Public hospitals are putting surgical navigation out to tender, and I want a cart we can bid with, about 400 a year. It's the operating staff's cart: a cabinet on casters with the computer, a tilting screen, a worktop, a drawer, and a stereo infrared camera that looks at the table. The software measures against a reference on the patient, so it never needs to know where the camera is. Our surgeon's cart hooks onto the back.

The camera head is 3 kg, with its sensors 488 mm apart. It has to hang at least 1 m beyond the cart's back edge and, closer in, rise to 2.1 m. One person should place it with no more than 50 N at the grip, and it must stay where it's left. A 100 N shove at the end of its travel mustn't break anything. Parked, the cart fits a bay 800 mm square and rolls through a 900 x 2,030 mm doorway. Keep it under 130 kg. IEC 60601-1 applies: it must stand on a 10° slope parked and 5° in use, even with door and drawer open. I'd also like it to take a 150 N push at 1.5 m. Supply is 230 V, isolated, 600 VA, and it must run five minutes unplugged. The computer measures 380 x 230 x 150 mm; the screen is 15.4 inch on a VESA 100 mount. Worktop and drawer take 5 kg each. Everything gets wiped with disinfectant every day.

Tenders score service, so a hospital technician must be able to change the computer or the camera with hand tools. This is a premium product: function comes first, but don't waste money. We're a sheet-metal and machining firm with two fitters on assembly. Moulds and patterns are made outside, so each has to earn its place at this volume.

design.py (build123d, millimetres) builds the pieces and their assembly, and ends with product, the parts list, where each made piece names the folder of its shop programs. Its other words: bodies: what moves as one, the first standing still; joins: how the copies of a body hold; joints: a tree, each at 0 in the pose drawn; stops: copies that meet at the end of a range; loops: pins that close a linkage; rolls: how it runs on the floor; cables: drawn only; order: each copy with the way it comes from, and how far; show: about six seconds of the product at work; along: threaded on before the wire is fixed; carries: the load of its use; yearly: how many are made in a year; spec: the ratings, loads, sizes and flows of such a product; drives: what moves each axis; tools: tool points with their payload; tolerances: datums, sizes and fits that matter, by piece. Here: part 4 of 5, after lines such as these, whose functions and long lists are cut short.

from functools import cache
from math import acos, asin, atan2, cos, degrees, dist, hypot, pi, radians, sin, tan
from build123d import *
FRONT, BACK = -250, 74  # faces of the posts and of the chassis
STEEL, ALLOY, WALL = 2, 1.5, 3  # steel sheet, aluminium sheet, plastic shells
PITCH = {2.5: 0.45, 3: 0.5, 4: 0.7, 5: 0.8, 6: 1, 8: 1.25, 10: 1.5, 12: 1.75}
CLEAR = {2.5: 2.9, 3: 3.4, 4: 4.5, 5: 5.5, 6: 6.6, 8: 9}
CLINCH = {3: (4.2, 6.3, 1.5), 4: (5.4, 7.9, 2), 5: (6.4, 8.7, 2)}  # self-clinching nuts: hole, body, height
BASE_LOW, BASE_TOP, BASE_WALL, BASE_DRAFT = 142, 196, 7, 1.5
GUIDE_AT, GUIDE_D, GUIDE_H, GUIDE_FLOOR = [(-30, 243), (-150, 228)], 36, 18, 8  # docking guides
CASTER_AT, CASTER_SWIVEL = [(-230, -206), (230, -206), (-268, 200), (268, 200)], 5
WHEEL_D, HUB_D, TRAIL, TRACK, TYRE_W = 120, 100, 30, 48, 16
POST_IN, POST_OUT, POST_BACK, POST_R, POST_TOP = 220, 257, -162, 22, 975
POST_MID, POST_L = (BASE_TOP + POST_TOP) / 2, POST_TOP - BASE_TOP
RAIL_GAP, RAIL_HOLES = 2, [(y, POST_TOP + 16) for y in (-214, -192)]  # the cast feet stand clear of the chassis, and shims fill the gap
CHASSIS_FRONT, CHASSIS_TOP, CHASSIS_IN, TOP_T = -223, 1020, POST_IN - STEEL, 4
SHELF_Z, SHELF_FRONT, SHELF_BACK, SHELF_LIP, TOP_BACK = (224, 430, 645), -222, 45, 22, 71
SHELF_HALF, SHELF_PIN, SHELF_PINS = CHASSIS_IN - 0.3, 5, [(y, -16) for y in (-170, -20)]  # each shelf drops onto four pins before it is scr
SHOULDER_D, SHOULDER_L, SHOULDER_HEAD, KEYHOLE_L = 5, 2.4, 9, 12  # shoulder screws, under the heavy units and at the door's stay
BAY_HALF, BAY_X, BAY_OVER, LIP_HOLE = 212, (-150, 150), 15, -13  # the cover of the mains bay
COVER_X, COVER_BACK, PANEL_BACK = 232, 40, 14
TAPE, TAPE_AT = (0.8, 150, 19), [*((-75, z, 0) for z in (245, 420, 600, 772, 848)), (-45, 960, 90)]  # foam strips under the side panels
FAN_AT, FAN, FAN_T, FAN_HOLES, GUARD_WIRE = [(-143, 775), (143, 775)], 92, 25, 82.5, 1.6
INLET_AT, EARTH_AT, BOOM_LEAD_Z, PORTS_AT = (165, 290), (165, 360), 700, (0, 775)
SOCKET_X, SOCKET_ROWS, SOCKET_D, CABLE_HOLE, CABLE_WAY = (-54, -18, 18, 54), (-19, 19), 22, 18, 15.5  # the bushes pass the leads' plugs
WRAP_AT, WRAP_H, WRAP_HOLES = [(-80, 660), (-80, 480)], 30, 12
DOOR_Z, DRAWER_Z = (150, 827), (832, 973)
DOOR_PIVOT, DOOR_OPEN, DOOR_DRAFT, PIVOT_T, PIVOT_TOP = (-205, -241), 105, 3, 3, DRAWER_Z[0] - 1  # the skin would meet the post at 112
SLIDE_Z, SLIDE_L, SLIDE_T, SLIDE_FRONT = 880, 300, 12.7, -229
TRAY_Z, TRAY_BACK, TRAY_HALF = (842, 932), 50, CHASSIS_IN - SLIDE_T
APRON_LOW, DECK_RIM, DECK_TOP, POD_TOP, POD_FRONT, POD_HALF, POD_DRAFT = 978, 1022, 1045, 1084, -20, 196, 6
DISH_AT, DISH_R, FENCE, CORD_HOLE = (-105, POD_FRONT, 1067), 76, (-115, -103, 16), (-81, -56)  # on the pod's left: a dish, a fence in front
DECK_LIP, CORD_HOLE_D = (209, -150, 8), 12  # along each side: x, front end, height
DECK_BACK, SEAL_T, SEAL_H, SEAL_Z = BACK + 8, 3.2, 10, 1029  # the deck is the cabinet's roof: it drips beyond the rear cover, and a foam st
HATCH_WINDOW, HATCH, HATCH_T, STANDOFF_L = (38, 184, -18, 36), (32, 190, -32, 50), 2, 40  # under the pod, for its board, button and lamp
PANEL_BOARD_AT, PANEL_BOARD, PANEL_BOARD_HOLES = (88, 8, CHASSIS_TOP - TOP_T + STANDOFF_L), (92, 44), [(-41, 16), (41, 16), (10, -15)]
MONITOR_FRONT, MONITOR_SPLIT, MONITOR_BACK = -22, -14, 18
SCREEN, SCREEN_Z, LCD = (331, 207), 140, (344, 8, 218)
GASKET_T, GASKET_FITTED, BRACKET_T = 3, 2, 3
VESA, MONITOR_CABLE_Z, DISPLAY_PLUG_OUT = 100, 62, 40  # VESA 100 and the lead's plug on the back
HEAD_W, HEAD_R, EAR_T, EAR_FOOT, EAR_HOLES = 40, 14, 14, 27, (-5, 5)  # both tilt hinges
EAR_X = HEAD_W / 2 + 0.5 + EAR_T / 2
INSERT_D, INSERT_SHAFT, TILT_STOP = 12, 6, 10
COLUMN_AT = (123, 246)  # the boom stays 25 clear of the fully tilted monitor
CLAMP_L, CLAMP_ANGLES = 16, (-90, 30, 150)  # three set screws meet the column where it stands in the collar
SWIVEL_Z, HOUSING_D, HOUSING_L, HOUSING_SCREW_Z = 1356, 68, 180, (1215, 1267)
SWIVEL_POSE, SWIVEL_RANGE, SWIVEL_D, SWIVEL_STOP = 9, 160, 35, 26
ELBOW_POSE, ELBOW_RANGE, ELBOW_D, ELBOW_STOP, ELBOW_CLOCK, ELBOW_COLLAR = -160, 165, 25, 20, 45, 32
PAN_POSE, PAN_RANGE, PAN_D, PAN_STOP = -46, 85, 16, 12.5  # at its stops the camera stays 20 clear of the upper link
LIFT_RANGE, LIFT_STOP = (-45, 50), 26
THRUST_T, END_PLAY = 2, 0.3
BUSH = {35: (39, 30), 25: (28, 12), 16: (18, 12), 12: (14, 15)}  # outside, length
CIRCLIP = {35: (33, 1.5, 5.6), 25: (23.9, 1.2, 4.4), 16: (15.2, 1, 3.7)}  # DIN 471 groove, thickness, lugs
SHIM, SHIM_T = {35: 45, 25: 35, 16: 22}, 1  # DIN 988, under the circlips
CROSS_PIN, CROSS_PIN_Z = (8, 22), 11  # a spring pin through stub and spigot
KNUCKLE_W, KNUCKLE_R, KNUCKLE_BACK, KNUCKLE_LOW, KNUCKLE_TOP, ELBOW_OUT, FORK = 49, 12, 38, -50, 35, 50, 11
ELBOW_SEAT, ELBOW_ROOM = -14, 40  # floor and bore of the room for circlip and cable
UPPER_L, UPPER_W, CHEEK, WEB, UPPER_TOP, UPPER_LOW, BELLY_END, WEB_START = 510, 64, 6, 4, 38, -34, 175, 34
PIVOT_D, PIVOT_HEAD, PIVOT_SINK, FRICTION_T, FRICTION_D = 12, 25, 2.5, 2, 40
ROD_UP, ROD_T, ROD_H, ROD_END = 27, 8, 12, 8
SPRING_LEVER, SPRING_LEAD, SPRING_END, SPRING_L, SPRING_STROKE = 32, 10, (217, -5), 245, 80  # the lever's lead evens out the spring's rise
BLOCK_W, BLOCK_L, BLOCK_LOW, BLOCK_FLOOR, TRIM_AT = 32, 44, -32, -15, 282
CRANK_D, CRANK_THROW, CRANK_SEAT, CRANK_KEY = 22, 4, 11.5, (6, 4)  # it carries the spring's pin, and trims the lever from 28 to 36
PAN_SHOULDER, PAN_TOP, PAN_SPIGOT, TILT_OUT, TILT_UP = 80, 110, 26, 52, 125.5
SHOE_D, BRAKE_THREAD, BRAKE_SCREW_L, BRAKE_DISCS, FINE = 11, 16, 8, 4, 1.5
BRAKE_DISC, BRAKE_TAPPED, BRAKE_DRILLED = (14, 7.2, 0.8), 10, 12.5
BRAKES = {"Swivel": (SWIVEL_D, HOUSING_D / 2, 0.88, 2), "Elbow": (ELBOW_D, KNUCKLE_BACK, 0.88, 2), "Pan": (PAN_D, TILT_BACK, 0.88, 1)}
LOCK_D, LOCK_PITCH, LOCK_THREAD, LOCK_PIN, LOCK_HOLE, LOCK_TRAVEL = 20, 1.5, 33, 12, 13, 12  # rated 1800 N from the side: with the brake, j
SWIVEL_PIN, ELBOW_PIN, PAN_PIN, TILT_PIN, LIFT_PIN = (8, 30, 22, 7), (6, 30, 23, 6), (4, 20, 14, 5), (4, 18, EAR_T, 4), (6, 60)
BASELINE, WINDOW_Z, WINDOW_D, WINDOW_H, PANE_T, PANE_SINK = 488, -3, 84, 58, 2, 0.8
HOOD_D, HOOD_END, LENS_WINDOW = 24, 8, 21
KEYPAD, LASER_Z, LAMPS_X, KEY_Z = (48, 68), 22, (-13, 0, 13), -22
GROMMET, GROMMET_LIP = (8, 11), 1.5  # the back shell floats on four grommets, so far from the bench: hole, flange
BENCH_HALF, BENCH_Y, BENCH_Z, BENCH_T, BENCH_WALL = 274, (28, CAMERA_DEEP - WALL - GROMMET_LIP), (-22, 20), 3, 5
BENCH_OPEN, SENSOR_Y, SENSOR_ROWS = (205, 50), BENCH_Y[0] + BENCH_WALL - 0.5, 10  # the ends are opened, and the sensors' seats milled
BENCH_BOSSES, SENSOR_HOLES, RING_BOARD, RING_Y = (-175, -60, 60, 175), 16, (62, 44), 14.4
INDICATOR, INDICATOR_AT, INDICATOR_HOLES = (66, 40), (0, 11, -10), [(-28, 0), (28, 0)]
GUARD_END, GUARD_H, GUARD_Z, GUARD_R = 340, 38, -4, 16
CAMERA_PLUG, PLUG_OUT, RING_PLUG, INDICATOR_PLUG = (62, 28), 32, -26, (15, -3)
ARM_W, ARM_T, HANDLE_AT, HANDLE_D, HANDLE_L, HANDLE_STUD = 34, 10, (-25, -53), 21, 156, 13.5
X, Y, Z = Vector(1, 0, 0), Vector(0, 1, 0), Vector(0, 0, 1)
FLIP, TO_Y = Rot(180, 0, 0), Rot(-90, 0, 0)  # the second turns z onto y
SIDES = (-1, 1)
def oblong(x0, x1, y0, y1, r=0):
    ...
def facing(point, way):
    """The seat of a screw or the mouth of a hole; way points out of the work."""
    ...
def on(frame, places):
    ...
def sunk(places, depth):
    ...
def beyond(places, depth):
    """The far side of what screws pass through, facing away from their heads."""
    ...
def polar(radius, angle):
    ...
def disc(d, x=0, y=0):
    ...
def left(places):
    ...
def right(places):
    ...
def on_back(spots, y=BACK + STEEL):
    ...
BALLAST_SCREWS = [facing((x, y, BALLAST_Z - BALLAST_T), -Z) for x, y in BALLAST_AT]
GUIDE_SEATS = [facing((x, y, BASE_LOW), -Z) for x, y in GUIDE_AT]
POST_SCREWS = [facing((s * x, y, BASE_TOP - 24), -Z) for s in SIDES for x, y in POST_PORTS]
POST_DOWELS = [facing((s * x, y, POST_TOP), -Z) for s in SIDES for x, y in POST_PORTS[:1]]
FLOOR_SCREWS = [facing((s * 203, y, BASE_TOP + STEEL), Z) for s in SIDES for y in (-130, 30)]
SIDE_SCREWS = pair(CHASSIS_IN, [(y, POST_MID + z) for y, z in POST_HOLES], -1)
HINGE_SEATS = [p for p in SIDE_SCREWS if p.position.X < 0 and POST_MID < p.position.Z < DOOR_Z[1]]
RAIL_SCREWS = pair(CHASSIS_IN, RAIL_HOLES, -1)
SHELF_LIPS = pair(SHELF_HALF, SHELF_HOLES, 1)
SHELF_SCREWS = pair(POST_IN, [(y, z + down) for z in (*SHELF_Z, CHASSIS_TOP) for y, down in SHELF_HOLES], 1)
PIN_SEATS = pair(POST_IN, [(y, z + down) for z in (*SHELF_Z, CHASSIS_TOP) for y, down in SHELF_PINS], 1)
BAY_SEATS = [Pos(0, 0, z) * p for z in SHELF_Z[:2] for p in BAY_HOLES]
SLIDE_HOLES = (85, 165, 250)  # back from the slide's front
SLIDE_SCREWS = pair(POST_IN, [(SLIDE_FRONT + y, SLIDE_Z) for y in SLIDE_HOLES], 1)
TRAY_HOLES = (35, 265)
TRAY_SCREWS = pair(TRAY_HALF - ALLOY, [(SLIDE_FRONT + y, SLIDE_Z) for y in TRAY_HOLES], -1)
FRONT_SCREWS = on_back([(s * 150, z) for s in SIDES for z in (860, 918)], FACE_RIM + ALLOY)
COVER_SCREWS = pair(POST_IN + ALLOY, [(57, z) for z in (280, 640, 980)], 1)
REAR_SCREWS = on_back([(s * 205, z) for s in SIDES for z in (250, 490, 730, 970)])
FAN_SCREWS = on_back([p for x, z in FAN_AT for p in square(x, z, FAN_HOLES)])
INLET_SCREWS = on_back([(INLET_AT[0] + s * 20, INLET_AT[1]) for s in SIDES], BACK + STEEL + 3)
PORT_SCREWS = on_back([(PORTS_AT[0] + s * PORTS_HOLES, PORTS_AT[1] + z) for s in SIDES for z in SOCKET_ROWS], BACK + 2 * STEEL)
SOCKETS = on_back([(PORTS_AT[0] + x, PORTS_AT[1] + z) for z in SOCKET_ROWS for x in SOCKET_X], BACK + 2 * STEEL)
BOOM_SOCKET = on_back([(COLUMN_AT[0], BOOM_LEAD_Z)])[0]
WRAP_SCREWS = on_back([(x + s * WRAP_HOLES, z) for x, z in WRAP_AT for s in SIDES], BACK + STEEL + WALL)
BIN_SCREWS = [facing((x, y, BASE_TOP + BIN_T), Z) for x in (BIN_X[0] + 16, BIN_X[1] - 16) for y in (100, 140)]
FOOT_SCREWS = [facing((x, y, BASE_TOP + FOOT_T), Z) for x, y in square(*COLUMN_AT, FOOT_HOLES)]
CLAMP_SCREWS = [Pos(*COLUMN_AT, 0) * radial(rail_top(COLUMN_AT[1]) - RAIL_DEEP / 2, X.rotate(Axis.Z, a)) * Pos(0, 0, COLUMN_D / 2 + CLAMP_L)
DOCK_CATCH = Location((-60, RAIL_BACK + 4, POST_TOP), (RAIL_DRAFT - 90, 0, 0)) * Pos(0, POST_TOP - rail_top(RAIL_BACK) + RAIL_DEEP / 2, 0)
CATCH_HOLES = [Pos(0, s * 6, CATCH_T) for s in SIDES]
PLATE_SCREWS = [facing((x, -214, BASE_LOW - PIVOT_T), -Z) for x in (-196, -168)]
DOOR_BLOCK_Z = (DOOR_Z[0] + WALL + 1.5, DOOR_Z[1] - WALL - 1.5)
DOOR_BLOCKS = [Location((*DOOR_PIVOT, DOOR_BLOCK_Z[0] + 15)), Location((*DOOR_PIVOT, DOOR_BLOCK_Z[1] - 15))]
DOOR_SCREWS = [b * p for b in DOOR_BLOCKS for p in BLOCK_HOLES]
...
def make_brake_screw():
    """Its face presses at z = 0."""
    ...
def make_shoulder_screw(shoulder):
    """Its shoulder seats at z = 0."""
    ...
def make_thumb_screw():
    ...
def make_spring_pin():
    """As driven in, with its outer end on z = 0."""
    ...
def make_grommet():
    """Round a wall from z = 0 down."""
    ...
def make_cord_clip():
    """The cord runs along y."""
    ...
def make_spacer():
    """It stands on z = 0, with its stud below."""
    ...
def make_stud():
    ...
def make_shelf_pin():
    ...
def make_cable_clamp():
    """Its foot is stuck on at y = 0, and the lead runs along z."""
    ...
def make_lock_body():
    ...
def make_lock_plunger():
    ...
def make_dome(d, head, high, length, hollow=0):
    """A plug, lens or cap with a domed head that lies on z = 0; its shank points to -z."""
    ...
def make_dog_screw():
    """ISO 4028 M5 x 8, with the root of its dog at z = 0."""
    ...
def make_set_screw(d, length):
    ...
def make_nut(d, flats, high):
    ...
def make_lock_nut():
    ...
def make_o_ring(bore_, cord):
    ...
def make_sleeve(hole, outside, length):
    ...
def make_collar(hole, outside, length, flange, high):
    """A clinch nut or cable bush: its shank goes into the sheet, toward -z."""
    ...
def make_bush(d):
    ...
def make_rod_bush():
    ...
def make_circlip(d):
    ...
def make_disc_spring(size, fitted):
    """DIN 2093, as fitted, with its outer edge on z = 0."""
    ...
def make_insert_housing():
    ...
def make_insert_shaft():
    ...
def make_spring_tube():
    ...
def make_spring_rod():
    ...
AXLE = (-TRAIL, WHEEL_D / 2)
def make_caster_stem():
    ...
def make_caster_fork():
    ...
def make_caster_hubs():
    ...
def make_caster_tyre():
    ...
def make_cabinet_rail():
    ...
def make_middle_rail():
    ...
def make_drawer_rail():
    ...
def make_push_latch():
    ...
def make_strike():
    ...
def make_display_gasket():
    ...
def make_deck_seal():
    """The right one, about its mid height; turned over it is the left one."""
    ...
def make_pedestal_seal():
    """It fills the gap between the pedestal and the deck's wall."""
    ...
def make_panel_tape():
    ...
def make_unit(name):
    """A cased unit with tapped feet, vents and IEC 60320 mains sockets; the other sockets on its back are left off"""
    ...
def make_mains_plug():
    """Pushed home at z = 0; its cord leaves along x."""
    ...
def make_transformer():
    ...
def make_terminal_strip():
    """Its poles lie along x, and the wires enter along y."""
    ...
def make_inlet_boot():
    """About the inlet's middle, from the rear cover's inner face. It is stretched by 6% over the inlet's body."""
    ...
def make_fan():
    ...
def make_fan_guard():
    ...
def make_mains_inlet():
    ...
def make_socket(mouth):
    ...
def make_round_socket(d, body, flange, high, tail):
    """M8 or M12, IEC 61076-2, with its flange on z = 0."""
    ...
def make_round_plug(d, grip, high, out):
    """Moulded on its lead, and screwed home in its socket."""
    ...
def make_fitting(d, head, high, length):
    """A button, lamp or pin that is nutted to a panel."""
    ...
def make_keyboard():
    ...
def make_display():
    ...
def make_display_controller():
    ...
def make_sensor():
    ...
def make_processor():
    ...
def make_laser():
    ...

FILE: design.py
# ---------------------------------------------------------------- where the copies stand
CASTERS = [Location((x, y, 0), (0, 0, CASTER_SWIVEL)) for x, y in CASTER_AT]
WHEELS = [c * Location((0, *AXLE), (0, 90, 0)) for c in CASTERS]
SLIDES = [Location((s * CHASSIS_IN, SLIDE_FRONT, SLIDE_Z), (0, 90 + s * 90, 0)) for s in SIDES]
PIVOTS = [UPPER, WRIST]
PIVOT_NUTS = [p * Pos(0, NUT_SEAT - PIVOT_GRIP / 2, 0) * TO_Y for p in PIVOTS]
SWIVEL_AXIS, ELBOW_AXIS = LOWER * Rot(0, 180, 0), LOWER_END
BRAKE_AT = {"Swivel": HOUSING * SWIVEL_BRAKE, "Elbow": ELBOW * ELBOW_BRAKE, "Pan": PAN * PAN_BRAKE}
BOOM_LOCK, BOLT = HOUSING * SWIVEL_LOCK, UPPER * BOLT_AT
CRANK = UPPER * Pos(CRANK_AT[0], FORK / 2, CRANK_AT[1]) * TO_Y
HOODS = [CAMERA * Pos(s * BASELINE / 2, PANE_SINK, WINDOW_Z) * TO_Y for s in SIDES]
ROUND_SOCKETS = [CAMERA * CAMERA_SOCKET, BOOM_SOCKET]
EARTH_POST, TERMINALS, CLIP = on(POWER_SHELF, (PROTECTIVE_EARTH, TERMINAL_AT, CLIP_AT))
ROD = UPPER * Pos(0, 0, ROD_UP)
MONITOR_EARS = [MONITOR * Location(Plane((s * EAR_X, 0, 0), x_dir=Y, z_dir=X)) for s in SIDES]
CAMERA_EARS = [TILT * Location(Plane((0, s * EAR_X, 0), x_dir=Z, z_dir=Y)) for s in SIDES]
INSERTS = [frame * facing(axis * (s * (EAR_X + EAR_T / 2)), axis * -s) for frame, axis in ((MONITOR, X), (TILT, Y)) for s in SIDES]

# Screws: standard, diameter, length, seats.
# Those of the frame, column, boom and hinges go in with medium thread lock, as do the casters and the handle; it stands in no join
SCREWS = {
    "Ballast screw": ("ISO4762", 6, 30, BALLAST_SCREWS),
    "Guide screw": ("ISO4762", 8, 25, sunk(GUIDE_SEATS, -GUIDE_FLOOR - 1.6)),
    "Post screw": ("ISO4762", 6, 40, POST_SCREWS),
    "Floor screw": ("ISO7380", 6, 10, FLOOR_SCREWS),
    "Side screw": ("ISO7380", 5, 10, [p for p in SIDE_SCREWS if not any(p is h for h in HINGE_SEATS)]),
    "Upper pivot screw": ("ISO7380", 5, 12, sunk(HINGE_SEATS, -3)),
    "Lower pivot screw": ("ISO7380", 5, 12, PLATE_SCREWS),
    "Rail screw": ("ISO7380", 5, 12, RAIL_SCREWS),
    "Shelf screw": ("ISO7380", 5, 8, SHELF_SCREWS),
    "Unit screw": ("ISO7380", 4, 8, UNIT_SCREWS),
    "Bay screw": ("ISO7380", 4, 8, sunk(BAY_SEATS, -ALLOY)),
    "Hatch screw": ("ISO7380", 4, 10, HATCH_SCREWS),
    "Stay screw": ("ISO7380", 4, 5, STAY_RAIL_SCREWS + STAY_SCREWS),
    "Transformer bolt": ("ISO4762", 8, 100, [TRANSFORMER * Pos(0, 0, TRANSFORMER_H + PAD_T + CLAMP_DISC_T)]),
    "Terminal screw": ("ISO7380", 2.5, 10, on(TERMINALS, sunk(TERMINAL_HOLES, -TERMINAL_SEAT))),
    "Clip screw": ("ISO7380", 4, 8, on(CLIP, sunk([CLIP_HOLE], -2 * CLIP_T))),
    "Catch screw": ("ISO7380", 4, 8, on(DOCK_CATCH, CATCH_HOLES) + on(LOWER_TUBE * STOW_CATCH, CATCH_HOLES)),
    "Latch screw": ("ISO7380", 3, 6, on(LATCH, sunk(LATCH_HOLES, -LATCH_FLANGE))),
    "Earth screw": ("ISO7380", 4, 6, sunk(EARTH_SEATS, -0.5)),
    "Standoff screw": ("ISO7380", 3, 8, beyond(STANDOFFS, HATCH_T) + sunk(STANDOFFS, -STANDOFF_L - 1.6)),
    "Deck screw": ("TAPPING", 4.2, 13, DECK_SCREWS),
    "Foot screw": ("ISO4762", 8, 25, FOOT_SCREWS),
    "Slide screw": ("ISO7380", 4, 5, SLIDE_SCREWS),
    "Tray screw": ("ISO7380", 4, 5, TRAY_SCREWS),
    "Drawer front screw": ("TAPPING", 4.2, 13, FRONT_SCREWS),
    "Door screw": ("TAPPING", 4.2, 13, DOOR_SCREWS),
    "Cover screw": ("ISO7380", 4, 8, COVER_SCREWS + REAR_SCREWS + PORT_SCREWS),
    "Fan screw": ("TAPPING", 4.8, 13, FAN_SCREWS + beyond(FAN_SCREWS, STEEL + FAN_T + GUARD_WIRE)),
    "Inlet screw": ("ISO7380", 3, 8, INLET_SCREWS),
    "Wrap screw": ("ISO7380", 4, 8, WRAP_SCREWS),
    "Bin screw": ("ISO7380", 5, 8, BIN_SCREWS),
    "Pedestal bolt": ("ISO4762", 5, 120, PEDESTAL_BOLTS),
    "Ear screw": ("ISO7380", 4, 12, on(MONITOR, MONITOR_EAR_SCREWS) + on(CAMERA, CAMERA_EAR_SCREWS)),
    "Display screw": ("ISO7380", 3, 8, on(MONITOR, LCD_SCREWS)),
    "Controller screw": ("ISO7380", 2.5, 8, on(MONITOR, CONTROLLER_SCREWS)),
    "Monitor back screw": ("ISO7380", 4, 12, on(MONITOR, sunk(VESA_SCREWS, -BRACKET_T))),
    "Bezel screw": ("TAPPING", 4.2, 13, on(MONITOR, BEZEL_SCREWS)),
    "Housing screw": ("ISO7380", 6, 10, on(COLUMN, HOUSING_SCREWS)),
    "Block screw": ("ISO7380", 5, 12, [UPPER * b * p for b in BLOCKS for p in BLOCK_SCREWS]),
    "Trim screw": ("ISO4762", 6, TRIM_L, [UPPER * BLOCKS[1] * TRIM_HOLE * Pos(0, 0, TRIM_L - TRIM_AT + BLOCKS[0].position.X)]),
    "Bolt guide screw": ("ISO7380", 5, 25, on(BOLT, BOLT_SCREWS)),
    "Link cover screw": ("ISO7380", 4, 8, on(UPPER * BLOCKS[1], UNDER_SCREWS)),
    "Wrist cap screw": ("ISO4762", 3, 16, on(WRIST, WRIST_CAP_SCREWS)),
    "Arm screw": ("ISO7380", 4, 12, on(CAMERA, ARM_SCREWS)),
    "Camera screw": ("ISO7380", 4, 16, on(CAMERA, MOUNT_SCREWS)),
    "Sensor screw": ("ISO4762", 3, 10, on(CAMERA, SENSOR_SCREWS)),
    "Illuminator screw": ("ISO7380", 3, 6, on(CAMERA, RING_SCREWS)),
    "Processor screw": ("ISO7380", 3, 8, on(CAMERA, PROCESSOR_SCREWS)),
    "Indicator screw": ("TAPPING", 2.9, 9.5, on(CAMERA, INDICATOR_SCREWS)),
    "Camera front screw": ("TAPPING", 4.2, 16, on(CAMERA, FACE_SCREWS)),
    "Guard screw": ("TAPPING", 4.2, 13, on(CAMERA, GUARD_SEATS)),
}
CAPTIVE = UPPER_W - 2 * CHEEK - 2  # pins that the upper link's cheeks keep in
# Dowel pins: diameter, length, places
DOWELS = {
    "Rail dowel": (5, 40, [p * Pos(0, 0, -10) for p in POST_DOWELS]),
    "Door pin": (6, 28, [Pos(*DOOR_PIVOT, DOOR_BLOCK_Z[0] + DOOR_SOCKET[1] - 28)]),
    "Upper door pin": (6, 20, [Pos(*DOOR_PIVOT, DRAWER_Z[0] - 21)]),
    "Swivel stop pin": (*SWIVEL_PIN[:2], [LOWER * Pos(-SWIVEL_STOP, 0, SWIVEL_PIN[2] - SWIVEL_PIN[1])]),
    "Elbow stop pin": (*ELBOW_PIN[:2], [LOWER_END * Pos(*polar(ELBOW_STOP, ELBOW_CLOCK), -ELBOW_PIN[2])]),
    "Pan stop pin": (*PAN_PIN[:2], [PAN_BASE * Pos(PAN_STOP, 0, -PAN_PIN[2])]),
    "Lift stop pin": (*LIFT_PIN, [UPPER * Pos(LIFT_STOP, -LIFT_PIN[1] / 2, 0) * TO_Y]),
    "Tilt stop pin": (*TILT_PIN[:2], [ear * Pos(0, TILT_STOP, z) for ears in (MONITOR_EARS, CAMERA_EARS) for ear, z in zip(ears, (-EAR_T / 2, EAR_T / 2 - TILT_PIN[1]))]),
    "Rod pin": (6, CAPTIVE, [p * Pos(0, -CAPTIVE / 2, ROD_UP) * TO_Y for p in PIVOTS]),
    "Spring pin": (8, CAPTIVE, [UPPER * Pos(SPRING_END[0], -CAPTIVE / 2, SPRING_END[1]) * TO_Y]),
    "Crank pin": (8, 22, [CRANK * Pos(CRANK_THROW, 0, CRANK_SEAT - 22)]),
    "Cover pin": (*COVER_PIN, [UPPER * Pos(x, UPPER_W / 2 - COVER_PIN[1], z) * TO_Y for x, z in COVER_PINS]),
    "Sensor pin": (3, 8, on(CAMERA, sunk(SENSOR_PINS, 8.5))),
}
# Clinch nuts by thread: the sheets that hold them, and their seats
NUTS = {
    5: {**{f"Shelf-{k}": on(Pos(0, 0, z), beyond(SHELF_LIPS, STEEL)) for k, z in enumerate(SHELF_Z, 1)}, "Top plate-1": on(Pos(0, 0, CHASSIS_TOP), beyond(SHELF_LIPS, TOP_T))},
    4: {**{f"{name} chassis side-1": beyond(side(COVER_SCREWS), ALLOY + STEEL) + beyond(side(REAR_SCREWS), 2 * STEEL) for name, side in (("Left", left), ("Right", right))},
        "Shelf-1": beyond([EARTH_SEATS[0], *left(BAY_SEATS), CLIP * CLIP_HOLE], STEEL), "Shelf-2": beyond(right(BAY_SEATS), STEEL), "Shelf-3": beyond(EARTH_SEATS[1:2], STEEL),
        "Top plate-1": beyond(HATCH_SCREWS, HATCH_T + TOP_T), "Rear cover-1": beyond(REAR_NUTS[4], STEEL), "Door pan-1": beyond([DOOR_EARTH], ALLOY),
        "Display bracket-1": on(MONITOR, beyond(VESA_SCREWS, WALL + BRACKET_T))},
    3: {"Shelf-3": on(LATCH, beyond(LATCH_HOLES, STEEL)), "Rear cover-1": beyond(REAR_NUTS[3], STEEL)},
}


def clinch_nuts(d):
    hole, body, high = CLINCH[d]
    return [seat * make_collar(d, hole, 0.9, body, high) for seats in NUTS[d].values() for seat in seats]


def screws(name):
    *size, seats = SCREWS[name]
    return [seat * make_screw(*size) for seat in seats]


def dowels(name):
    *size, places = DOWELS[name]
    return [place * make_dowel(*size) for place in places]


def unit(name):
    shelf, middle, *_ = UNITS[name]
    return Pos(*middle, SHELF_Z[shelf]) * make_unit(name)


def copies(piece, places):
    return [place * piece for place in places]


def disc_stack(frame, size, fitted, count, start=0, nest=1):
    """Disc springs along z, so many nested together and the nests in series, with their outer edges at the ends; with start = 1, their inner ones."""
    seats = [(k // nest, k // nest * (fitted + (nest - 1) * size[2]) + k % nest * size[2]) for k in range(count)]
    return [frame * (Pos(0, 0, z + fitted) * FLIP if (n + start) % 2 else Pos(0, 0, z)) * make_disc_spring(size, fitted) for n, z in seats]


def brake_springs(name):
    return disc_stack(BRAKE_AT[name] * Pos(0, 0, shoe_profile(name)[-1][1]), BRAKE_DISC, BRAKES[name][2], BRAKE_DISCS, 1, BRAKES[name][3])


def brake_screw(name):
    return BRAKE_AT[name] * Pos(0, 0, BRAKES[name][1] - BRAKE_SCREW_L) * make_brake_screw()


def on_keypad(x, z):
    return CAMERA * facing((x, PANE_SINK - PANE_T, z), -Y)


def clip_at(frame, length):
    return frame * Pos(0, 0, length + SHIM_T + END_PLAY + 0.05)


def shim_at(frame, length, d):
    return frame * Pos(0, 0, length) * make_sleeve(d + 0.1, SHIM[d], SHIM_T)


if __name__ == "__main__":
    assembly = Compound(children=[
        Location() * make_base(),  # Base-1
        Location() * make_ballast(),  # Ballast-1
        *copies(make_docking_guide(), GUIDE_SEATS),  # Docking guide
        *copies(make_sleeve(8.4, 16, 1.6), sunk(GUIDE_SEATS, -GUIDE_FLOOR)),  # Guide washer
        *copies(make_caster_stem(), CASTERS),  # Caster stem
        *copies(make_caster_fork(), CASTERS),  # Caster fork
        *copies(make_caster_hubs(), WHEELS),  # Caster wheels
        *copies(make_caster_tyre(), [w * Pos(0, 0, s * TRACK / 2) for w in WHEELS for s in SIDES]),  # Caster tyre
        *copies(make_post(), [Location((0, 0, POST_MID), (0, a, 0)) for a in (180, 0)]),  # Post
        Location() * make_top_rail(),  # Top rail-1
        *copies(make_rail_shim(), [Pos(s * (POST_IN + RAIL_GAP / 2), 0, 0) for s in SIDES]),  # Rail shim
        *copies(make_set_screw(8, CLAMP_L), CLAMP_SCREWS),  # Column clamp screw
        Location() * make_left_chassis_side(),  # Left chassis side-1
        Location() * make_right_chassis_side(),  # Right chassis side-1
        *copies(make_shelf_pin(), beyond(PIN_SEATS, 0)),  # Shelf pin
        *copies(make_shelf(), [Pos(0, 0, z) for z in SHELF_Z]),  # Shelf
        Location() * make_top_plate(),  # Top plate-1
        Location() * make_hatch(),  # Hatch-1
        Location() * make_bay_cover(),  # Bay cover-1
        *clinch_nuts(5),  # Clinch nut M5
        *clinch_nuts(4),  # Clinch nut M4
        *clinch_nuts(3),  # Clinch nut M3
        *copies(make_collar(CABLE_WAY, CABLE_HOLE, TOP_T, CABLE_HOLE + 2, 1), [*DECK_PORTS, COLUMN * COLUMN_PORT]),  # Cable bush
        TRANSFORMER * make_transformer(),  # Isolation transformer-1
        *copies(make_sleeve(CLEAR[8], PAD_D, PAD_T), [TRANSFORMER * Pos(0, 0, z) for z in (-PAD_T, TRANSFORMER_H)]),  # Transformer pad
        TRANSFORMER * Pos(0, 0, TRANSFORMER_H + PAD_T) * make_sleeve(CLEAR[8], CLAMP_DISC, CLAMP_DISC_T),  # Transformer disc-1
        TRANSFORMER * Pos(0, 0, -PAD_T - STEEL) * FLIP * make_sleeve(8.4, 24, 2),  # Transformer washer-1
        TRANSFORMER * Pos(0, 0, -PAD_T - STEEL - 2) * FLIP * make_lock_nut(),  # Transformer nut-1
        TERMINALS * make_terminal_strip(),  # Terminal strip-1
        CLIP * make_cord_clip(),  # Cord clip-1
        unit("Backup supply"),  # Backup supply-1
        unit("Computer"),  # Computer-1
        unit("Tracker unit"),  # Tracker unit-1
        unit("Power supply"),  # Power supply-1
        unit("Field unit"),  # Field unit-1
        unit("Fuse box"),  # Fuse box-1
        *copies(make_shoulder_screw(SHOULDER_L), UNIT_STUDS + STAY_PIVOTS),  # Shoulder screw
        *copies(make_mains_plug(), PLUG_SEATS),  # Mains plug
        Pos(0, SHELF_BACK, SHELF_Z[2] + LIP_HOLE) * make_cable_clamp(),  # Cable clamp-1
        EARTH_POST * Pos(0, 0, -STEEL) * make_stud(),  # Protective earth stud-1
        EARTH_POST * make_sleeve(5.3, 10, 0.6),  # Protective earth washer-1
        *copies(make_nut(5, 8, 4.7), sunk([EARTH_POST], -0.6) + sunk([EARTH_POST], -5.3)),  # Protective earth nut
        *copies(make_sleeve(4.3, 8, 0.5), EARTH_SEATS),  # Earth screw washer
        Location() * make_left_side_cover(),  # Left side cover-1
        Location() * make_right_side_cover(),  # Right side cover-1
        *copies(make_panel_tape(), [Location((s * (COVER_X + TAPE[0] / 2), y, z), (a, 0, 0)) for s in SIDES for y, z, a in TAPE_AT]),  # Panel tape
        *copies(make_side_panel(), [Pos(s * (COVER_X + TAPE[0] + WALL / 2), 0, 0) for s in SIDES]),  # Side panel
        Location() * make_rear_cover(),  # Rear cover-1
        Location() * make_connector_panel(),  # Connector panel-1
        SOCKETS[0] * make_socket(oblong(-6, 6, -5, 5)),  # Network socket-1
        SOCKETS[1] * make_socket(oblong(-6.5, 6.5, -3, 3)),  # USB socket-1
        SOCKETS[2] * make_socket(disc(14) - disc(9.6)),  # Video socket-1
        SOCKETS[3] * make_socket(disc(12)),  # Footswitch socket-1
        SOCKETS[4] * make_socket(disc(15)),  # Emitter socket-1
        *copies(make_socket(disc(10)), SOCKETS[5:7]),  # Instrument socket
        SOCKETS[7] * make_socket(disc(17)),  # System socket-1
        *copies(make_nut(SOCKET_D, 26, 3), [p * FLIP for p in sunk(SOCKETS, STEEL)]),  # Socket nut
        *copies(make_fan(), [Location((x, BACK, z), (-90, 0, 0)) for x, z in FAN_AT]),  # Fan
        *copies(make_fan_guard(), [Location((x, BACK - FAN_T, z), (90, 0, 0)) for x, z in FAN_AT]),  # Fan guard
        Location((INLET_AT[0], BACK + STEEL, INLET_AT[1]), (-90, 0, 180)) * make_mains_inlet(),  # Mains inlet-1
        Pos(INLET_AT[0], BACK, INLET_AT[1]) * make_inlet_boot(),  # Inlet boot-1

        on_back([EARTH_AT])[0] * make_fitting(6, 9.4, 20, 14),  # Earth stud-1
        facing((EARTH_AT[0], BACK, EARTH_AT[1]), -Y) * make_sleeve(6.4, 11, 0.7),  # Earth washer-1
        facing((EARTH_AT[0], BACK - 0.7, EARTH_AT[1]), -Y) * make_nut(6, 10, 5.2),  # Earth nut-1
        *copies(make_cable_wrap(), [Location((x, BACK + STEEL, z), (-90, 0, a)) for (x, z), a in zip(WRAP_AT, (180, 0))]),  # Cable wrap
        Location() * make_bin(),  # Bin-1
        *copies(make_catch(), [DOCK_CATCH, LOWER_TUBE * STOW_CATCH]),  # Catch
        Location() * make_deck(),  # Deck-1
        Pos(*CORD_HOLE, DECK_TOP) * make_dome(CORD_HOLE_D + 0.6, CORD_HOLE_D + 3, 1.5, 5),  # Cord hole plug-1
        *copies(make_deck_seal(), [Location((0, 0, SEAL_Z), (0, a, 0)) for a in (180, 0)]),  # Deck seal
        Location() * make_pedestal_seal(),  # Pedestal seal-1
        Pos(*PANEL_BOARD_AT) * make_panel_board(),  # Panel board-1
        *copies(make_nut(3, 5.5, STANDOFF_L), STANDOFFS),  # Standoff
        BUTTON_AT * make_fitting(12, 14, 1.8, 18),  # Power button-1
        BUTTON_AT * Pos(0, 0, -WALL) * FLIP * make_nut(12, 14, 3),  # Power button nut-1
        LAMP_AT * make_fitting(6, 8, 2.5, 14),  # Power lamp-1
        LAMP_AT * Pos(0, 0, -WALL) * FLIP * make_nut(6, 9, 3),  # Power lamp nut-1
        Location() * make_door_skin(),  # Door skin-1
        Location() * make_door_pan(),  # Door pan-1
        *copies(make_door_block(), DOOR_BLOCKS),  # Door block
        Location() * make_upper_pivot(),  # Upper pivot-1
        Location() * make_lower_pivot(),  # Lower pivot-1
        Location() * make_stay_rail(),  # Stay rail-1
        STAY_ENDS[1] * make_stay_bracket(),  # Stay bracket-1
        STAY * make_door_stay(),  # Door stay-1
        LATCH * make_push_latch(),  # Magnetic push latch-1
        LATCH * make_strike(),  # Strike plate-1
        *copies(make_cabinet_rail(), SLIDES),  # Slide cabinet rail
        *copies(make_middle_rail(), SLIDES),  # Slide middle rail
        *copies(make_drawer_rail(), SLIDES),  # Slide drawer rail
        Location() * make_drawer_tray(),  # Drawer tray-1
        Location() * make_drawer_front(),  # Drawer front-1
        Pos(0, -140, TRAY_Z[0] + ALLOY) * make_keyboard(),  # Keyboard-1
        MONITOR * make_pedestal(),  # Pedestal-1
        MONITOR * make_monitor_head(),  # Monitor hinge head-1
        *copies(make_hinge_ear(), MONITOR_EARS + CAMERA_EARS),  # Hinge ear
        *copies(make_insert_housing(), INSERTS),  # Torque insert housing
        *copies(make_insert_shaft(), INSERTS),  # Torque insert shaft
        MONITOR * make_display_bracket(),  # Display bracket-1
        MONITOR * make_vesa_plate(),  # VESA plate-1
        MONITOR * Pos(0, LCD_Y, SCREEN_Z) * make_display(),  # Display-1
        *copies(make_sleeve(3.2, 7, 1), on(MONITOR, sunk(LCD_SCREWS, BRACKET_T + 1))),  # Display washer
        MONITOR * Pos(0, BRACKET_Y - BRACKET_T, SCREEN_Z) * make_display_controller(),  # Display controller-1
        MONITOR * make_bezel(),  # Bezel-1
        MONITOR * Pos(0, MONITOR_FRONT + WALL, SCREEN_Z) * make_display_gasket(),  # Display gasket-1
        MONITOR * make_monitor_back(),  # Monitor back-1
        MONITOR * MONITOR_SOCKET * make_round_socket(12, 16, 20, 4, 10),  # Display socket-1
        MONITOR * MONITOR_SOCKET * make_round_plug(12, 14.5, 4, DISPLAY_PLUG_OUT),  # Display plug-1
        MONITOR * beyond([MONITOR_SOCKET], WALL)[0] * make_nut(16, 19, 3),  # Display socket nut-1
        COLUMN * make_column(),  # Column-1
        Pos(*COLUMN_AT, BASE_TOP) * make_column_foot(),  # Column foot-1
        HOUSING * make_swivel_housing(),  # Swivel housing-1
        *copies(make_bush(SWIVEL_D), [HOUSING * Pos(0, 0, z) for z in (-HOUSING_L, -BUSH[SWIVEL_D][1])]),  # Swivel bush
        BRAKE_AT["Swivel"] * make_swivel_shoe(),  # Swivel shoe-1
        brake_screw("Swivel"),  # Swivel drag screw-1
        *brake_springs("Swivel") + brake_springs("Elbow") + brake_springs("Pan"),  # Brake spring
        BOOM_LOCK * make_lock_body(),  # Boom lock body-1
        BOOM_LOCK * Pos(0, 0, LOCK_TRAVEL) * make_lock_plunger(),  # Boom lock pin-1
        HOUSING * LOCK_SEAT * make_nut(LOCK_D, 30, 10),  # Boom lock nut-1
        SWIVEL_AXIS * make_swivel_spindle(),  # Swivel spindle-1
        LOWER * Rot(0, 180, 0) * make_swivel_washer(),  # Swivel thrust washer-1
        shim_at(LOWER * FLIP, THRUST_T + HOUSING_L, SWIVEL_D),  # Swivel shim-1
        clip_at(LOWER * FLIP, THRUST_T + HOUSING_L) * make_circlip(SWIVEL_D),  # Swivel circlip-1
        *copies(make_link_stub(), STUBS),  # Link stub
        *copies(make_spring_pin(), [stub * STUB_CROSS for stub in STUBS]),  # Spigot pin
        LOWER_TUBE * make_lower_link(),  # Lower link-1
        ELBOW_AXIS * make_elbow_spindle(),  # Elbow spindle-1
        LOWER_END * Rot(0, 0, ELBOW_CLOCK) * make_elbow_washer(),  # Elbow thrust washer-1
        shim_at(LOWER_END, THRUST_T + ELBOW_SEAT - KNUCKLE_LOW, ELBOW_D),  # Elbow shim-1
        clip_at(LOWER_END, THRUST_T + ELBOW_SEAT - KNUCKLE_LOW) * make_circlip(ELBOW_D),  # Elbow circlip-1
        ELBOW * make_elbow_knuckle(),  # Elbow knuckle-1
        *copies(make_bush(ELBOW_D), [ELBOW * Pos(0, 0, z) for z in (KNUCKLE_LOW, ELBOW_SEAT - BUSH[ELBOW_D][1])]),  # Elbow bush
        BRAKE_AT["Elbow"] * make_elbow_shoe(),  # Elbow shoe-1
        brake_screw("Elbow"),  # Elbow drag screw-1
        CRANK * make_trim_crank(),  # Trim crank-1
        ELBOW * CRANK_LOCK * make_set_screw(6, 8),  # Crank set screw-1
        ELBOW * Pos(0, 0, KNUCKLE_TOP) * make_elbow_cap(),  # Elbow cap-1
        ELBOW * Pos(0, 0, KNUCKLE_TOP + sum(CAP_GROOVE) / 2) * make_o_ring(*CAP_RING),  # Elbow cap O-ring-1
        UPPER * make_upper_link(),  # Upper link-1
        UPPER * make_link_cover(),  # Link cover-1
        BOLT * make_bolt_guide(),  # Bolt guide-1
        BOLT * make_stow_bolt(),  # Stow bolt-1
        BOLT * BOLT_KNOB_SEAT * make_thumb_screw(),  # Bolt thumb screw-1
        UPPER * far_side(*CRANK_RAISED, UPPER_W)[0] * make_dome(CRANK_PORT + 0.6, CRANK_PORT + 3, 1.5, 5),  # Port plug-1
        *copies(make_spring_block(), on(UPPER, BLOCKS)),  # Spring block
        SPRING * make_spring_tube(),  # Gas spring tube-1
        SPRING * Pos(SPRING_FITTED, 0, 0) * make_spring_rod(),  # Gas spring rod-1
        ROD * make_levelling_rod(),  # Levelling rod-1
        *copies(make_rod_bush(), [ROD * facing((x, s * ROD_T / 2, 0), Y * s) for x in (0, UPPER_L) for s in SIDES]),  # Rod bush
        *copies(make_bush(PIVOT_D), [p * facing((0, s * KNUCKLE_W / 2, 0), Y * -s) for p in PIVOTS for s in SIDES]),  # Pivot bush
        *copies(make_friction_washer(), [p * facing((0, s * KNUCKLE_W / 2, 0), Y * s) for p in PIVOTS for s in SIDES]),  # Friction washer
        *copies(make_pivot_pin(), [p * Pos(0, -PIVOT_GRIP / 2, 0) * TO_Y for p in PIVOTS]),  # Pivot pin
        *[spring for p in PIVOTS for spring in disc_stack(p * Pos(0, PIVOT_GRIP / 2, 0) * TO_Y, PIVOT_DISC, DISC_FITTED, 2)],  # Disc spring
        *copies(make_pivot_nut(), PIVOT_NUTS),  # Pivot nut
        *copies(make_drag_screw(3, 6), [p * NUT_LOCK for p in PIVOT_NUTS]),  # Pivot lock screw
        WRIST * make_wrist_knuckle(),  # Wrist knuckle-1
        WRIST * make_wrist_cap(),  # Wrist cap-1
        PAN_BASE * make_pan_spindle(),  # Pan spindle-1
        PAN_BASE * make_pan_washer(),  # Pan thrust washer-1
        shim_at(PAN_BASE, PAN_TOP, PAN_D),  # Pan shim-1
        clip_at(PAN_BASE, PAN_TOP) * make_circlip(PAN_D),  # Pan circlip-1
        PAN * make_pan_post(),  # Pan post-1
        *copies(make_bush(PAN_D), [PAN * Pos(0, 0, z) for z in (THRUST_T, PAN_TOP - BUSH[PAN_D][1])]),  # Pan bush
        BRAKE_AT["Pan"] * make_pan_shoe(),  # Pan shoe-1
        brake_screw("Pan"),  # Pan drag screw-1
        PAN * make_tilt_head(),  # Tilt head-1
        *copies(make_dog_screw(), on(PAN, DOG_SEATS)),  # Head set screw
        CAMERA * make_camera_plate(),  # Camera plate-1
        CAMERA * make_optical_bench(),  # Optical bench-1
        *copies(make_collar(4.4, 6, BENCH_WALL, 8, 1), on(CAMERA, BENCH_LEADS)),  # Bench bush
        CAMERA * make_camera_front(),  # Camera front-1
        CAMERA * make_camera_back(),  # Camera back-1
        *copies(make_grommet(), on(CAMERA, BACK_SCREWS)),  # Shell grommet
        *copies(make_shoulder_screw(WALL + 2 * GROMMET_LIP), on(CAMERA, behind(BACK_SCREWS))),  # Camera back screw
        *copies(make_round_socket(8, 10, 13, 3, 12), ROUND_SOCKETS),  # Camera socket
        *copies(make_nut(10, 12, 2.5), beyond(ROUND_SOCKETS[:1], WALL) + beyond(ROUND_SOCKETS[1:], STEEL)),  # Camera socket nut
        *copies(make_round_plug(8, 9.5, 3, PLUG_OUT), ROUND_SOCKETS),  # Camera plug
        *copies(make_camera_window(), [CAMERA * Pos(s * BASELINE / 2, 0, WINDOW_Z) for s in SIDES]),  # Camera window
        CAMERA * make_camera_panel(),  # Camera panel-1
        *copies(make_lens_hood(), HOODS),  # Lens hood
        *copies(make_lens_window(), HOODS),  # Lens window
        *copies(make_sleeve(16, 22, 2), sunk(HOODS, PANE_SINK - HOOD_END)),  # Lens seal
        *copies(make_dome(3.9, 5.5, 1, 10), [on_keypad(x, 0) for x in LAMPS_X]),  # Light pipe
        on_keypad(0, KEY_Z) * make_dome(0, 9, 2, 0, 4),  # Key cap-1
        *copies(make_end_guard(), [CAMERA * Location((0, 0, GUARD_Z), (0, a, 0)) for a in (180, 0)]),  # End guard
        *copies(make_sensor(), [CAMERA * Pos(s * BASELINE / 2, SENSOR_Y, WINDOW_Z) for s in SIDES]),  # Infrared sensor
        *copies(make_illuminator_board(), [CAMERA * Location((s * BASELINE / 2, RING_Y + 1.6, WINDOW_Z), (90, 0, 90 - s * 90)) for s in SIDES]),  # Illuminator board
        *copies(make_spacer(), on(CAMERA, in_front(RING_SCREWS))),  # Illuminator spacer
        CAMERA * Location((0, INDICATOR_AT[1] + 1.6, INDICATOR_AT[2]), (90, 0, 0)) * make_indicator_board(),  # Indicator board-1
        CAMERA * Pos(0, WALL, LASER_Z) * TO_Y * make_laser(),  # Aiming laser-1
        CAMERA * Pos(*PROCESSOR_AT) * make_processor(),  # Image processor-1
        CAMERA * make_handle_arm(),  # Handle arm-1
        CAMERA * HANDLE_SEAT * make_handle(),  # Handle-1
        CAMERA * HANDLE_SEAT * make_handle_collar(),  # Handle collar-1
        *screws("Ballast screw"),  # Ballast screw
        *screws("Guide screw"),  # Guide screw
        *screws("Post screw"),  # Post screw
        *screws("Floor screw"),  # Floor screw
        *screws("Side screw"),  # Side screw
        *screws("Upper pivot screw"),  # Upper pivot screw
        *screws("Lower pivot screw"),  # Lower pivot screw
        *screws("Rail screw"),  # Rail screw
        *screws("Shelf screw"),  # Shelf screw
        *screws("Unit screw"),  # Unit screw
        *screws("Bay screw"),  # Bay screw
        *screws("Hatch screw"),  # Hatch screw
        *screws("Stay screw"),  # Stay screw
        *screws("Transformer bolt"),  # Transformer bolt
        *screws("Terminal screw"),  # Terminal screw
        *screws("Clip screw"),  # Clip screw
        *screws("Catch screw"),  # Catch screw
        *screws("Latch screw"),  # Latch screw
        *screws("Earth screw"),  # Earth screw
        *screws("Standoff screw"),  # Standoff screw
        *screws("Deck screw"),  # Deck screw
        *screws("Foot screw"),  # Foot screw
        *screws("Slide screw"),  # Slide screw
        *screws("Tray screw"),  # Tray screw
        *screws("Drawer front screw"),  # Drawer front screw
        *screws("Door screw"),  # Door screw
        *screws("Cover screw"),  # Cover screw
        *screws("Fan screw"),  # Fan screw
        *screws("Inlet screw"),  # Inlet screw
        *screws("Wrap screw"),  # Wrap screw
        *screws("Bin screw"),  # Bin screw
        *screws("Pedestal bolt"),  # Pedestal bolt
        *screws("Ear screw"),  # Ear screw
        *screws("Display screw"),  # Display screw
        *screws("Controller screw"),  # Controller screw
        *screws("Monitor back screw"),  # Monitor back screw
        *screws("Bezel screw"),  # Bezel screw
        *screws("Housing screw"),  # Housing screw
        *screws("Block screw"),  # Block screw
        *screws("Trim screw"),  # Trim screw
        *screws("Bolt guide screw"),  # Bolt guide screw
        *screws("Link cover screw"),  # Link cover screw
        *screws("Wrist cap screw"),  # Wrist cap screw
        *screws("Arm screw"),  # Arm screw
        *screws("Camera screw"),  # Camera screw
        *screws("Sensor screw"),  # Sensor screw
        *screws("Illuminator screw"),  # Illuminator screw
        *screws("Processor screw"),  # Processor screw
        *screws("Indicator screw"),  # Indicator screw
        *screws("Camera front screw"),  # Camera front screw
        *screws("Guard screw"),  # Guard screw
        *dowels("Rail dowel"),  # Rail dowel
        *dowels("Door pin"),  # Door pin
        *dowels("Upper door pin"),  # Upper door pin
        *dowels("Swivel stop pin"),  # Swivel stop pin
        *dowels("Elbow stop pin"),  # Elbow stop pin
        *dowels("Pan stop pin"),  # Pan stop pin
        *dowels("Lift stop pin"),  # Lift stop pin
        *dowels("Tilt stop pin"),  # Tilt stop pin
        *dowels("Rod pin"),  # Rod pin
        *dowels("Spring pin"),  # Spring pin
        *dowels("Crank pin"),  # Crank pin
        *dowels("Cover pin"),  # Cover pin
        *dowels("Sensor pin"),  # Sensor pin
    ])


# ---------------------------------------------------------------- product
GREY, PALE, BLUE = "#868b8a paint", "#b4b7b0 plastic", "#1b1a52 plastic"
MADE = {
    ("aluminium A356", GREY): ["Base", "Top rail"],
    ("aluminium 6063-T6", GREY): ["Post", "Upper link"],
    ("aluminium 6063-T6", "#c4c6c1 paint"): ["Pedestal"],
    ("aluminium 6063-T6", "black anodised aluminium"): ["Optical bench"],
    ("aluminium 6061-T6", GREY): ["Lower link", "Link stub", "Swivel housing", "Elbow knuckle", "Wrist knuckle", "Pan post", "Tilt head", "Handle"],
    ("aluminium 6061-T6", "#c4c6c1 paint"): ["Handle arm", "Handle collar", "Hinge ear"],
    ("aluminium 6061-T6", "black anodised aluminium"): ["Monitor hinge head", "Camera plate", "Lens hood"],
    ("aluminium 6061-T6", "aluminium"): ["Spring block", "Levelling rod", "Bolt guide"],
    ("aluminium 5052-H32", "white paint"): ["Left side cover", "Right side cover", "Rear cover"],
    ("aluminium 5052-H32", GREY): ["Link cover"],
    ("aluminium 5052-H32", "aluminium"): ["Top plate", "Door pan", "Drawer tray", "Bay cover", "Stay rail"],
    ("mild steel S235", GREY): ["Ballast", "Column", "Column foot"],
    ("steel DC01", "zinc steel"): ["Left chassis side", "Right chassis side", "Shelf", "Hatch"],
    ("structural steel S355", "zinc steel"): ["Display bracket"],
    ("structural steel S355", GREY): ["VESA plate"],
    ("stainless steel 304", "stainless steel"): ["Bin", "Connector panel", "Catch", "Upper pivot", "Lower pivot", "Stay bracket", "Door stay", "Rail shim"],
    ("stainless steel 303", "stainless steel"): ["Swivel spindle", "Elbow spindle", "Pan spindle", "Pivot nut", "Trim crank", "Stow bolt"],
    ("brass C360", "brass"): ["Swivel shoe", "Elbow shoe", "Pan shoe"],
    ("stainless steel 303", GREY): ["Pivot pin"],
    ("PC-ABS V0", PALE): ["Deck", "Drawer front", "Bezel", "Camera front", "Camera back"],
    ("PC-ABS V0", BLUE): ["Monitor back"],
    ("ABS V0", PALE): ["Door skin"],
    ("ABS V0", BLUE): ["Side panel"],
    ("acrylic", "#0c0e0e plastic"): ["Camera window", "Lens window"],  # a grade that passes infrared
    ("acrylic", BLUE): ["Camera panel"],
    ("PA12", "#868b8a plastic"): ["Wrist cap"],
    ("PC-ABS V0", "#868b8a plastic"): ["End guard", "Cable wrap"],
    ("acetal (POM)", "white plastic"): ["Swivel thrust washer", "Elbow thrust washer", "Friction washer", "Door block"],
    ("acetal (POM)", "#6f7473 plastic"): ["Pan thrust washer", "Docking guide"],
    ("acetal (POM)", "#868b8a plastic"): ["Elbow cap"],
    ("FR4", "green"): ["Panel board", "Illuminator board", "Indicator board"],
}


def thread(d, start, end, male=False, pitch=None):
    return {"male": male, "d": d, "pitch": pitch or PITCH[d], "from": list(start), "to": list(end)}


def bought(name, material, finish, grams, *threads):
    return {"bought": name, "material": material, "finish": finish, "grams": grams, **({"threads": list(threads)} if threads else {})}


def cased(name, rating, finish, grams):
    return bought(rating, "steel", finish, grams, *(thread(4, (x, y, 0), (x, y, 8)) for x, y in UNITS[name][3]))


def nutted(name, finish, grams, d, pitch, length):
    return bought(name, "brass", finish, grams, thread(d, (0, 0, 0), (0, 0, -length), True, pitch))


def ring_grams(hole, outside, length):
    return round(pi / 4 * (outside**2 - hole**2) * length * 0.0078, 1)


def panel_nut(d, pitch, flats, high):
    return bought(f"panel nut M{d} x {pitch}", "brass", "nickel", ring_grams(d, 1.05 * flats, high), thread(d, (0, 0, 0), (0, 0, high), pitch=pitch))


def drag_screw(d, length):
    return bought(f"set screw with nylon tip M{d} x {length}", "steel", "black steel", ring_grams(d / 3, d, length), thread(d, (0, 0, 1.5), (0, 0, length), True))


CASTER = "twin-wheel medical castor 120, M12 x 20, total-lock brake, 100 kg"
SLIDE = "telescopic ball slide 35 x 12.7 x 300 with M4 holes, full extension, hold-in detent 35 N and 25 kg a pair"
GAS_SPRING = "gas spring with eyes 8/18, stroke 80, length 245, 670 N extended, 745 N as fitted"  # a stock size, filled to order
INSERT = "torque hinge insert 12 x 28, knurled, 3 N m"
LOCK = "index plunger M20x1.5, pin 12, travel 12, with rest position"
pieces = {name: {"folder": name.lower().replace(" ", "_"), "material": material, "finish": finish} for (material, finish), names in MADE.items() for name in names}
pieces["Pivot pin"]["threads"] = [thread(10, (0, 0, PIVOT_GRIP + 2.5), (0, 0, NUT_SEAT + NUT_T), True, 1)]
pieces["Pivot nut"]["threads"] = [thread(10, (0, 0, 0), (0, 0, NUT_T), pitch=1)]
pieces["Handle"]["threads"] = [thread(10, (0, 0, 3), (0, 0, HANDLE_STUD), True)]
pieces["Handle arm"]["threads"] = [thread(10, HANDLE_SEAT.position, (HANDLE_SEAT * Pos(0, 0, 14)).position)]
pieces |= {name: {"bought": f"{standard} {'' if standard == 'TAPPING' else 'M'}{d}x{length}"} for name, (standard, d, length, _) in SCREWS.items()}
pieces |= {name: bought(f"hardened dowel pin {d} m6 x {length}, steel, ISO 8734", "hardened steel", "steel", ring_grams(0, d, length)) for name, (d, length, _) in DOWELS.items()}
pieces |= {name: bought(f"dowel pin {d} m6 x {length}, stainless, ISO 2338", "stainless steel 304", "stainless steel", ring_grams(0, d, length))
           for name in ("Door pin", "Upper door pin") for d, length, _ in [DOWELS[name]]}
pieces["Spring pin"]["bought"] = f"hardened pull dowel pin 8 m6 x {CAPTIVE}, steel, ISO 8735"  # its M5 thread for the puller is left off
pieces |= {f"{name} drag screw": bought(f"hexagon socket screw plug M{BRAKE_THREAD} x {FINE} x {BRAKE_SCREW_L}, with a locking patch", "steel", "black steel", 10,
                                        thread(BRAKE_THREAD, (0, 0, 0), (0, 0, BRAKE_SCREW_L), True, FINE)) for name in BRAKES}
pieces |= {f"Clinch nut M{d}": {"bought": f"CLINCH M{d}"} for d in NUTS}
pieces |= {f"{name} bush": bought(f"wrapped composite bush {d} x {BUSH[d][0]} x {BUSH[d][1]}", "steel with bronze and PTFE lining", "tin-plated steel", ring_grams(d, *BUSH[d]))
           for name, d in (("Swivel", SWIVEL_D), ("Elbow", ELBOW_D), ("Pan", PAN_D), ("Pivot", PIVOT_D))}
pieces |= {f"{name} circlip": bought(f"shaft circlip DIN 471 {d} x {CIRCLIP[d][1]}", "spring steel", "blackened steel", d / 12) | {"flexible": True}
           for name, d in (("Swivel", SWIVEL_D), ("Elbow", ELBOW_D), ("Pan", PAN_D))}
pieces |= {f"{name} shim": bought(f"shim ring DIN 988 {d} x {SHIM[d]} x {SHIM_T}", "spring steel", "steel", ring_grams(d, SHIM[d], SHIM_T))
           for name, d in (("Swivel", SWIVEL_D), ("Elbow", ELBOW_D), ("Pan", PAN_D))}
pieces |= {
    "Caster stem": bought(CASTER, "steel", "#55585a paint", 150, thread(12, (0, 0, BASE_LOW), (0, 0, BASE_LOW + 20), True)),
    "Caster fork": bought(CASTER, "PA6-GF30", "#55585a plastic", 330),
    "Caster wheels": bought(CASTER, "PA6", "#7d8280 plastic", 240),
    "Caster tyre": bought(CASTER, "polyurethane", "#2e3130 plastic", 90),
    "Trim screw": bought(f"socket head screw M6 x {TRIM_L}, threaded to the head", "alloy steel", "black steel", 17, thread(6, (0, 0, 0), (0, 0, -TRIM_L), True)),
    "Guide washer": {"bought": "ISO7089 M8"},
    "Earth washer": bought("toothed lock washer DIN 6797 A 6.4", "spring steel", "zinc steel", 0.4),
    "Earth screw washer": bought("toothed lock washer DIN 6797 A 4.3", "spring steel", "zinc steel", 0.1),
    "Head set screw": bought("set screw with dog point M5 x 8, ISO 4028", "alloy steel", "black steel", 0.8, thread(5, (0, 0, 0), (0, 0, 8 - DOG_L), True)),
    "Elbow cap O-ring": {"bought": f"ORING {CAP_RING[0]}x{CAP_RING[1]}"},
    "Display socket": bought("M12 panel socket with 17 contacts and a DVI and supply pigtail, M16 x 1.5 body, 30 V 1.5 A", "brass", "nickel", 18,
                             thread(16, (0, 0, 0), (0, 0, -10), True, 1.5), thread(12, (0, 0, 4), (0, 0, -4), pitch=1)),
    "Display socket nut": panel_nut(16, 1.5, 19, 3),
    "Display plug": bought("shielded M12 plug with 17 pins, moulded on its lead, 14.5 x 40, 30 V 1.5 A", "TPU", "black plastic", 16, thread(12, (0, 0, -3.5), (0, 0, 4), True, 1)),
    "Mains plug": bought("angled IEC 60320 plug, moulded on its cord, 250 V 10 A", "PVC", "black plastic", 30),
    "Camera socket": bought("M8 panel socket with 4 contacts, M10 x 0.75 body, 30 V 3 A", "brass", "nickel", 6,
                            thread(10, (0, 0, 0), (0, 0, -12), True, 0.75), thread(8, (0, 0, 3), (0, 0, -4), pitch=1)),
    "Camera socket nut": panel_nut(10, 0.75, 12, 2.5),
    "Camera plug": bought("M8 plug with 4 pins, moulded on its lead, 9.5 x 32, 30 V 3 A", "TPU", "black plastic", 6, thread(8, (0, 0, -3.5), (0, 0, 3), True, 1)),
    "Display gasket": bought("self-adhesive foam strip 4 x 3, laid as a frame", "foam", "black rubber", 2),
    "Cable bush": bought("push-in cable bush for an 18 mm hole", "PA6", "black plastic", 0.4),
    "Bench bush": bought("push-in cable bush for a 6 mm hole", "PA6", "black plastic", 0.1),
    "Column clamp screw": {"bought": f"ISO4026 M8x{CLAMP_L}"},
    "Crank set screw": {"bought": "ISO4026 M6x8"},
    "Shelf pin": bought(f"self-clinching pilot pin {SHELF_PIN} x 8", "steel", "zinc steel", 1.2),
    "Cable clamp": bought("self-adhesive cable clamp for 5 to 6 mm", "PA6", "black plastic", 1.5),
    "Shoulder screw": bought("low-head shoulder screw M4 x 5, shoulder 5 x 2.4, hardened", "alloy steel", "zinc steel", 1.8, thread(4, (0, 0, 0), (0, 0, -5), True)),
    "Protective earth stud": {"bought": "STUD M5x16"},
    "Protective earth washer": bought("toothed lock washer DIN 6797 A 5.3", "spring steel", "zinc steel", 0.2),
    "Protective earth nut": {"bought": "ISO4032 M5"},
    "Transformer nut": {"bought": "ISO7040 M8"},
    "Earth nut": {"bought": "ISO4032 M6"},
    "Isolation transformer": bought("toroidal medical isolation transformer 230 V 600 VA with potted centre and thermal fuse", "copper and iron", "black plastic", 9000),
    "Backup supply": cased("Backup supply", "uninterruptible supply 230 V 600 VA with two lead batteries 12 V 9 Ah, USB and a remote on/off input", "black paint", 14000),

    "Computer": cased("Computer", "workstation with disc drive and a fused 12 V display outlet, 230 V 250 W", "dark grey paint", 12000),
    "Tracker unit": cased("Tracker unit", "tracker control unit 12 V 30 W", "light grey paint", 1100),
    "Power supply": cased("Power supply", "closed medical power supply with C14 inlet, 12 V 150 W, 12.5 A, 159 x 97 x 30", "aluminium", 480),
    "Field unit": cased("Field unit", "electromagnetic tracking unit 12 V 40 W", "white paint", 1400),
    "Fuse box": cased("Fuse box", "fuse box 12 V with five blade fuses: 4, 5, 4, 1 and 1 A", "black paint", 90),
    "Network socket": nutted("panel coupler RJ45, M22", "nickel", 18, SOCKET_D, 1, 18),
    "USB socket": nutted("panel coupler USB-A, M22", "nickel", 18, SOCKET_D, 1, 18),
    "Video socket": nutted("panel coupler BNC, M22", "nickel", 22, SOCKET_D, 1, 18),
    "Footswitch socket": nutted("panel socket 4-pole, M22", "nickel", 20, SOCKET_D, 1, 18),
    "Emitter socket": nutted("push-pull panel socket 19-pole, M22", "nickel", 24, SOCKET_D, 1, 18),
    "Instrument socket": nutted("push-pull panel socket 10-pole, M22", "nickel", 20, SOCKET_D, 1, 18),
    "System socket": nutted("push-pull panel socket 26-pole, M22, for the surgeon's cart: video, touch and 12 V 3 A", "nickel", 26, SOCKET_D, 1, 18),
    "Socket nut": panel_nut(SOCKET_D, 1, 26, 3),
    "Earth stud": nutted("equipotential pin 6 mm DIN 42801 with M6 earth stud", "nickel", 9, 6, 1, 14),
    "Power button": nutted("sealed power button, M12 barrel, momentary, two poles, 24 V 2 A", "stainless steel", 6, 12, 0.75, 12),
    "Power button nut": panel_nut(12, 0.75, 14, 3),
    "Power lamp": nutted("LED signal lamp 6 mm, 5 V", "nickel", 2, 6, 0.5, 10),
    "Power lamp nut": panel_nut(6, 0.5, 9, 3),
    "Fan": bought("axial fan 92 x 92 x 25, 12 V 2.6 W, 87 m3/h", "PBT-GF30", "black plastic", 85),
    "Fan guard": bought("wire finger guard for a 92 mm fan", "steel", "chrome", 18),
    "Mains inlet": bought("IEC appliance inlet with two-pole switch and two fuses, C14, 10 A, screwed", "PA6", "black plastic", 30),
    "Panel tape": bought("double-sided acrylic foam tape 19 x 0.8, 150 long", "foam", "grey rubber", 1.6),
    "Standoff": bought(f"hexagon standoff M3 x {STANDOFF_L}", "brass", "nickel", 7, thread(3, (0, 0, 0), (0, 0, STANDOFF_L))),
    "Magnetic push latch": bought("screw-on magnetic push latch 66 x 40, 25 mm travel, holds 20 N", "ABS", "grey plastic", 17),
    "Strike plate": bought("self-adhesive strike plate 15 x 1", "mild steel", "zinc steel", 1.3),
    "Slide cabinet rail": bought(SLIDE, "steel", "zinc steel", 111, *(thread(4, (0, y, 0), (3, y, 0)) for y in SLIDE_HOLES)),
    "Slide middle rail": bought(SLIDE, "steel", "zinc steel", 105),
    "Slide drawer rail": bought(SLIDE, "steel", "zinc steel", 84, *(thread(4, (SLIDE_T, y, 0), (SLIDE_T - 3, y, 0)) for y in TRAY_HOLES)),
    "Keyboard": bought("washable wireless keyboard 300 x 124", "ABS", "white plastic", 450),
    "Torque insert housing": bought(INSERT, "steel", "zinc steel", 9),
    "Torque insert shaft": bought(INSERT, "steel", "blackened steel", 6),
    "Display": bought("LCD panel 15.4 inch, 1440 x 900, 12 V 12 W", "glass", "#0a0d12 plastic", 900,
                      *(thread(3, (s * LCD[0] / 2, 0, z), (s * (LCD[0] / 2 - 6), 0, z)) for s in SIDES for z in LCD_HOLES)),
    "Display washer": bought("rubber washer 3.2 x 7 x 1", "rubber EPDM", "black rubber", 0.04),
    "Display controller": bought("LCD controller module, DVI to LVDS, 12 V", "FR4", "green", 60),
    "Brake spring": bought("disc spring DIN 2093 A 14 x 7.2 x 0.8, free height 1.1, 780 N as fitted", "spring steel", "blackened steel", 0.7),
    "Boom lock body": bought(LOCK, "zinc steel", "zinc steel", 66, thread(LOCK_D, (0, 0, -1), (0, 0, -LOCK_THREAD), True, LOCK_PITCH)),
    "Boom lock pin": bought(LOCK, "steel pin, blackened, with a pa6 knob", "black plastic", 66),
    "Boom lock nut": {"bought": "ISO4035 M20x1.5"},
    "Bolt thumb screw": bought("knurled thumb screw M5 x 12, with collar, head 20 x 11.5, with a locking patch", "stainless steel 303", "stainless steel", 15.7, thread(5, (0, 0, 0), (0, 0, -12), True)),
    "Spigot pin": bought(f"slotted spring pin ISO 8752 {CROSS_PIN[0]} x {CROSS_PIN[1]}, heavy duty", "spring steel", "blackened steel", 5),
    "Shell grommet": bought("soft isolating grommet for an 8 mm hole, 8 x 5, 3 mm panel, 40 Shore A", "silicone", "grey rubber", 0.4),
    "Camera back screw": bought("low-head shoulder screw M4 x 5, shoulder 5 x 6", "stainless steel 303", "stainless steel", 2.4, thread(4, (0, 0, 0), (0, 0, -5), True)),
    "Cord hole plug": bought(f"silicone plug for a {CORD_HOLE_D} mm hole", "silicone", "#4a4d4c rubber", 1),
    "Deck seal": bought(f"self-adhesive closed-cell foam strip {SEAL_H} x {SEAL_T}", "foam", "grey rubber", 1.5),
    "Pedestal seal": bought("bead of polyurethane sealant", "polyurethane rubber", "#b4b7b0 rubber", 0.8),
    "Inlet boot": bought("insulating boot for the inlet's terminals", "silicone", "black rubber", 9),
    "Transformer pad": bought(f"rubber pad {PAD_D} x {PAD_T} of the transformer's mounting kit", "rubber EPDM", "black rubber", 38),
    "Transformer disc": bought(f"clamp disc {CLAMP_DISC} x {CLAMP_DISC_T} of the transformer's mounting kit", "mild steel", "zinc steel", ring_grams(CLEAR[8], CLAMP_DISC, CLAMP_DISC_T)),
    "Transformer washer": bought("large washer ISO 7093 M8, 24 x 2", "steel", "zinc steel", ring_grams(8.4, 24, 2)),
    "Terminal strip": bought("terminal strip, 3 poles, 2.5 mm2, 450 V, 24 A", "PA6", "white plastic", 6.6),
    "Cord clip": bought("nylon P-clip 6 mm, 10 wide, M4", "PA6", "black plastic", 0.7),
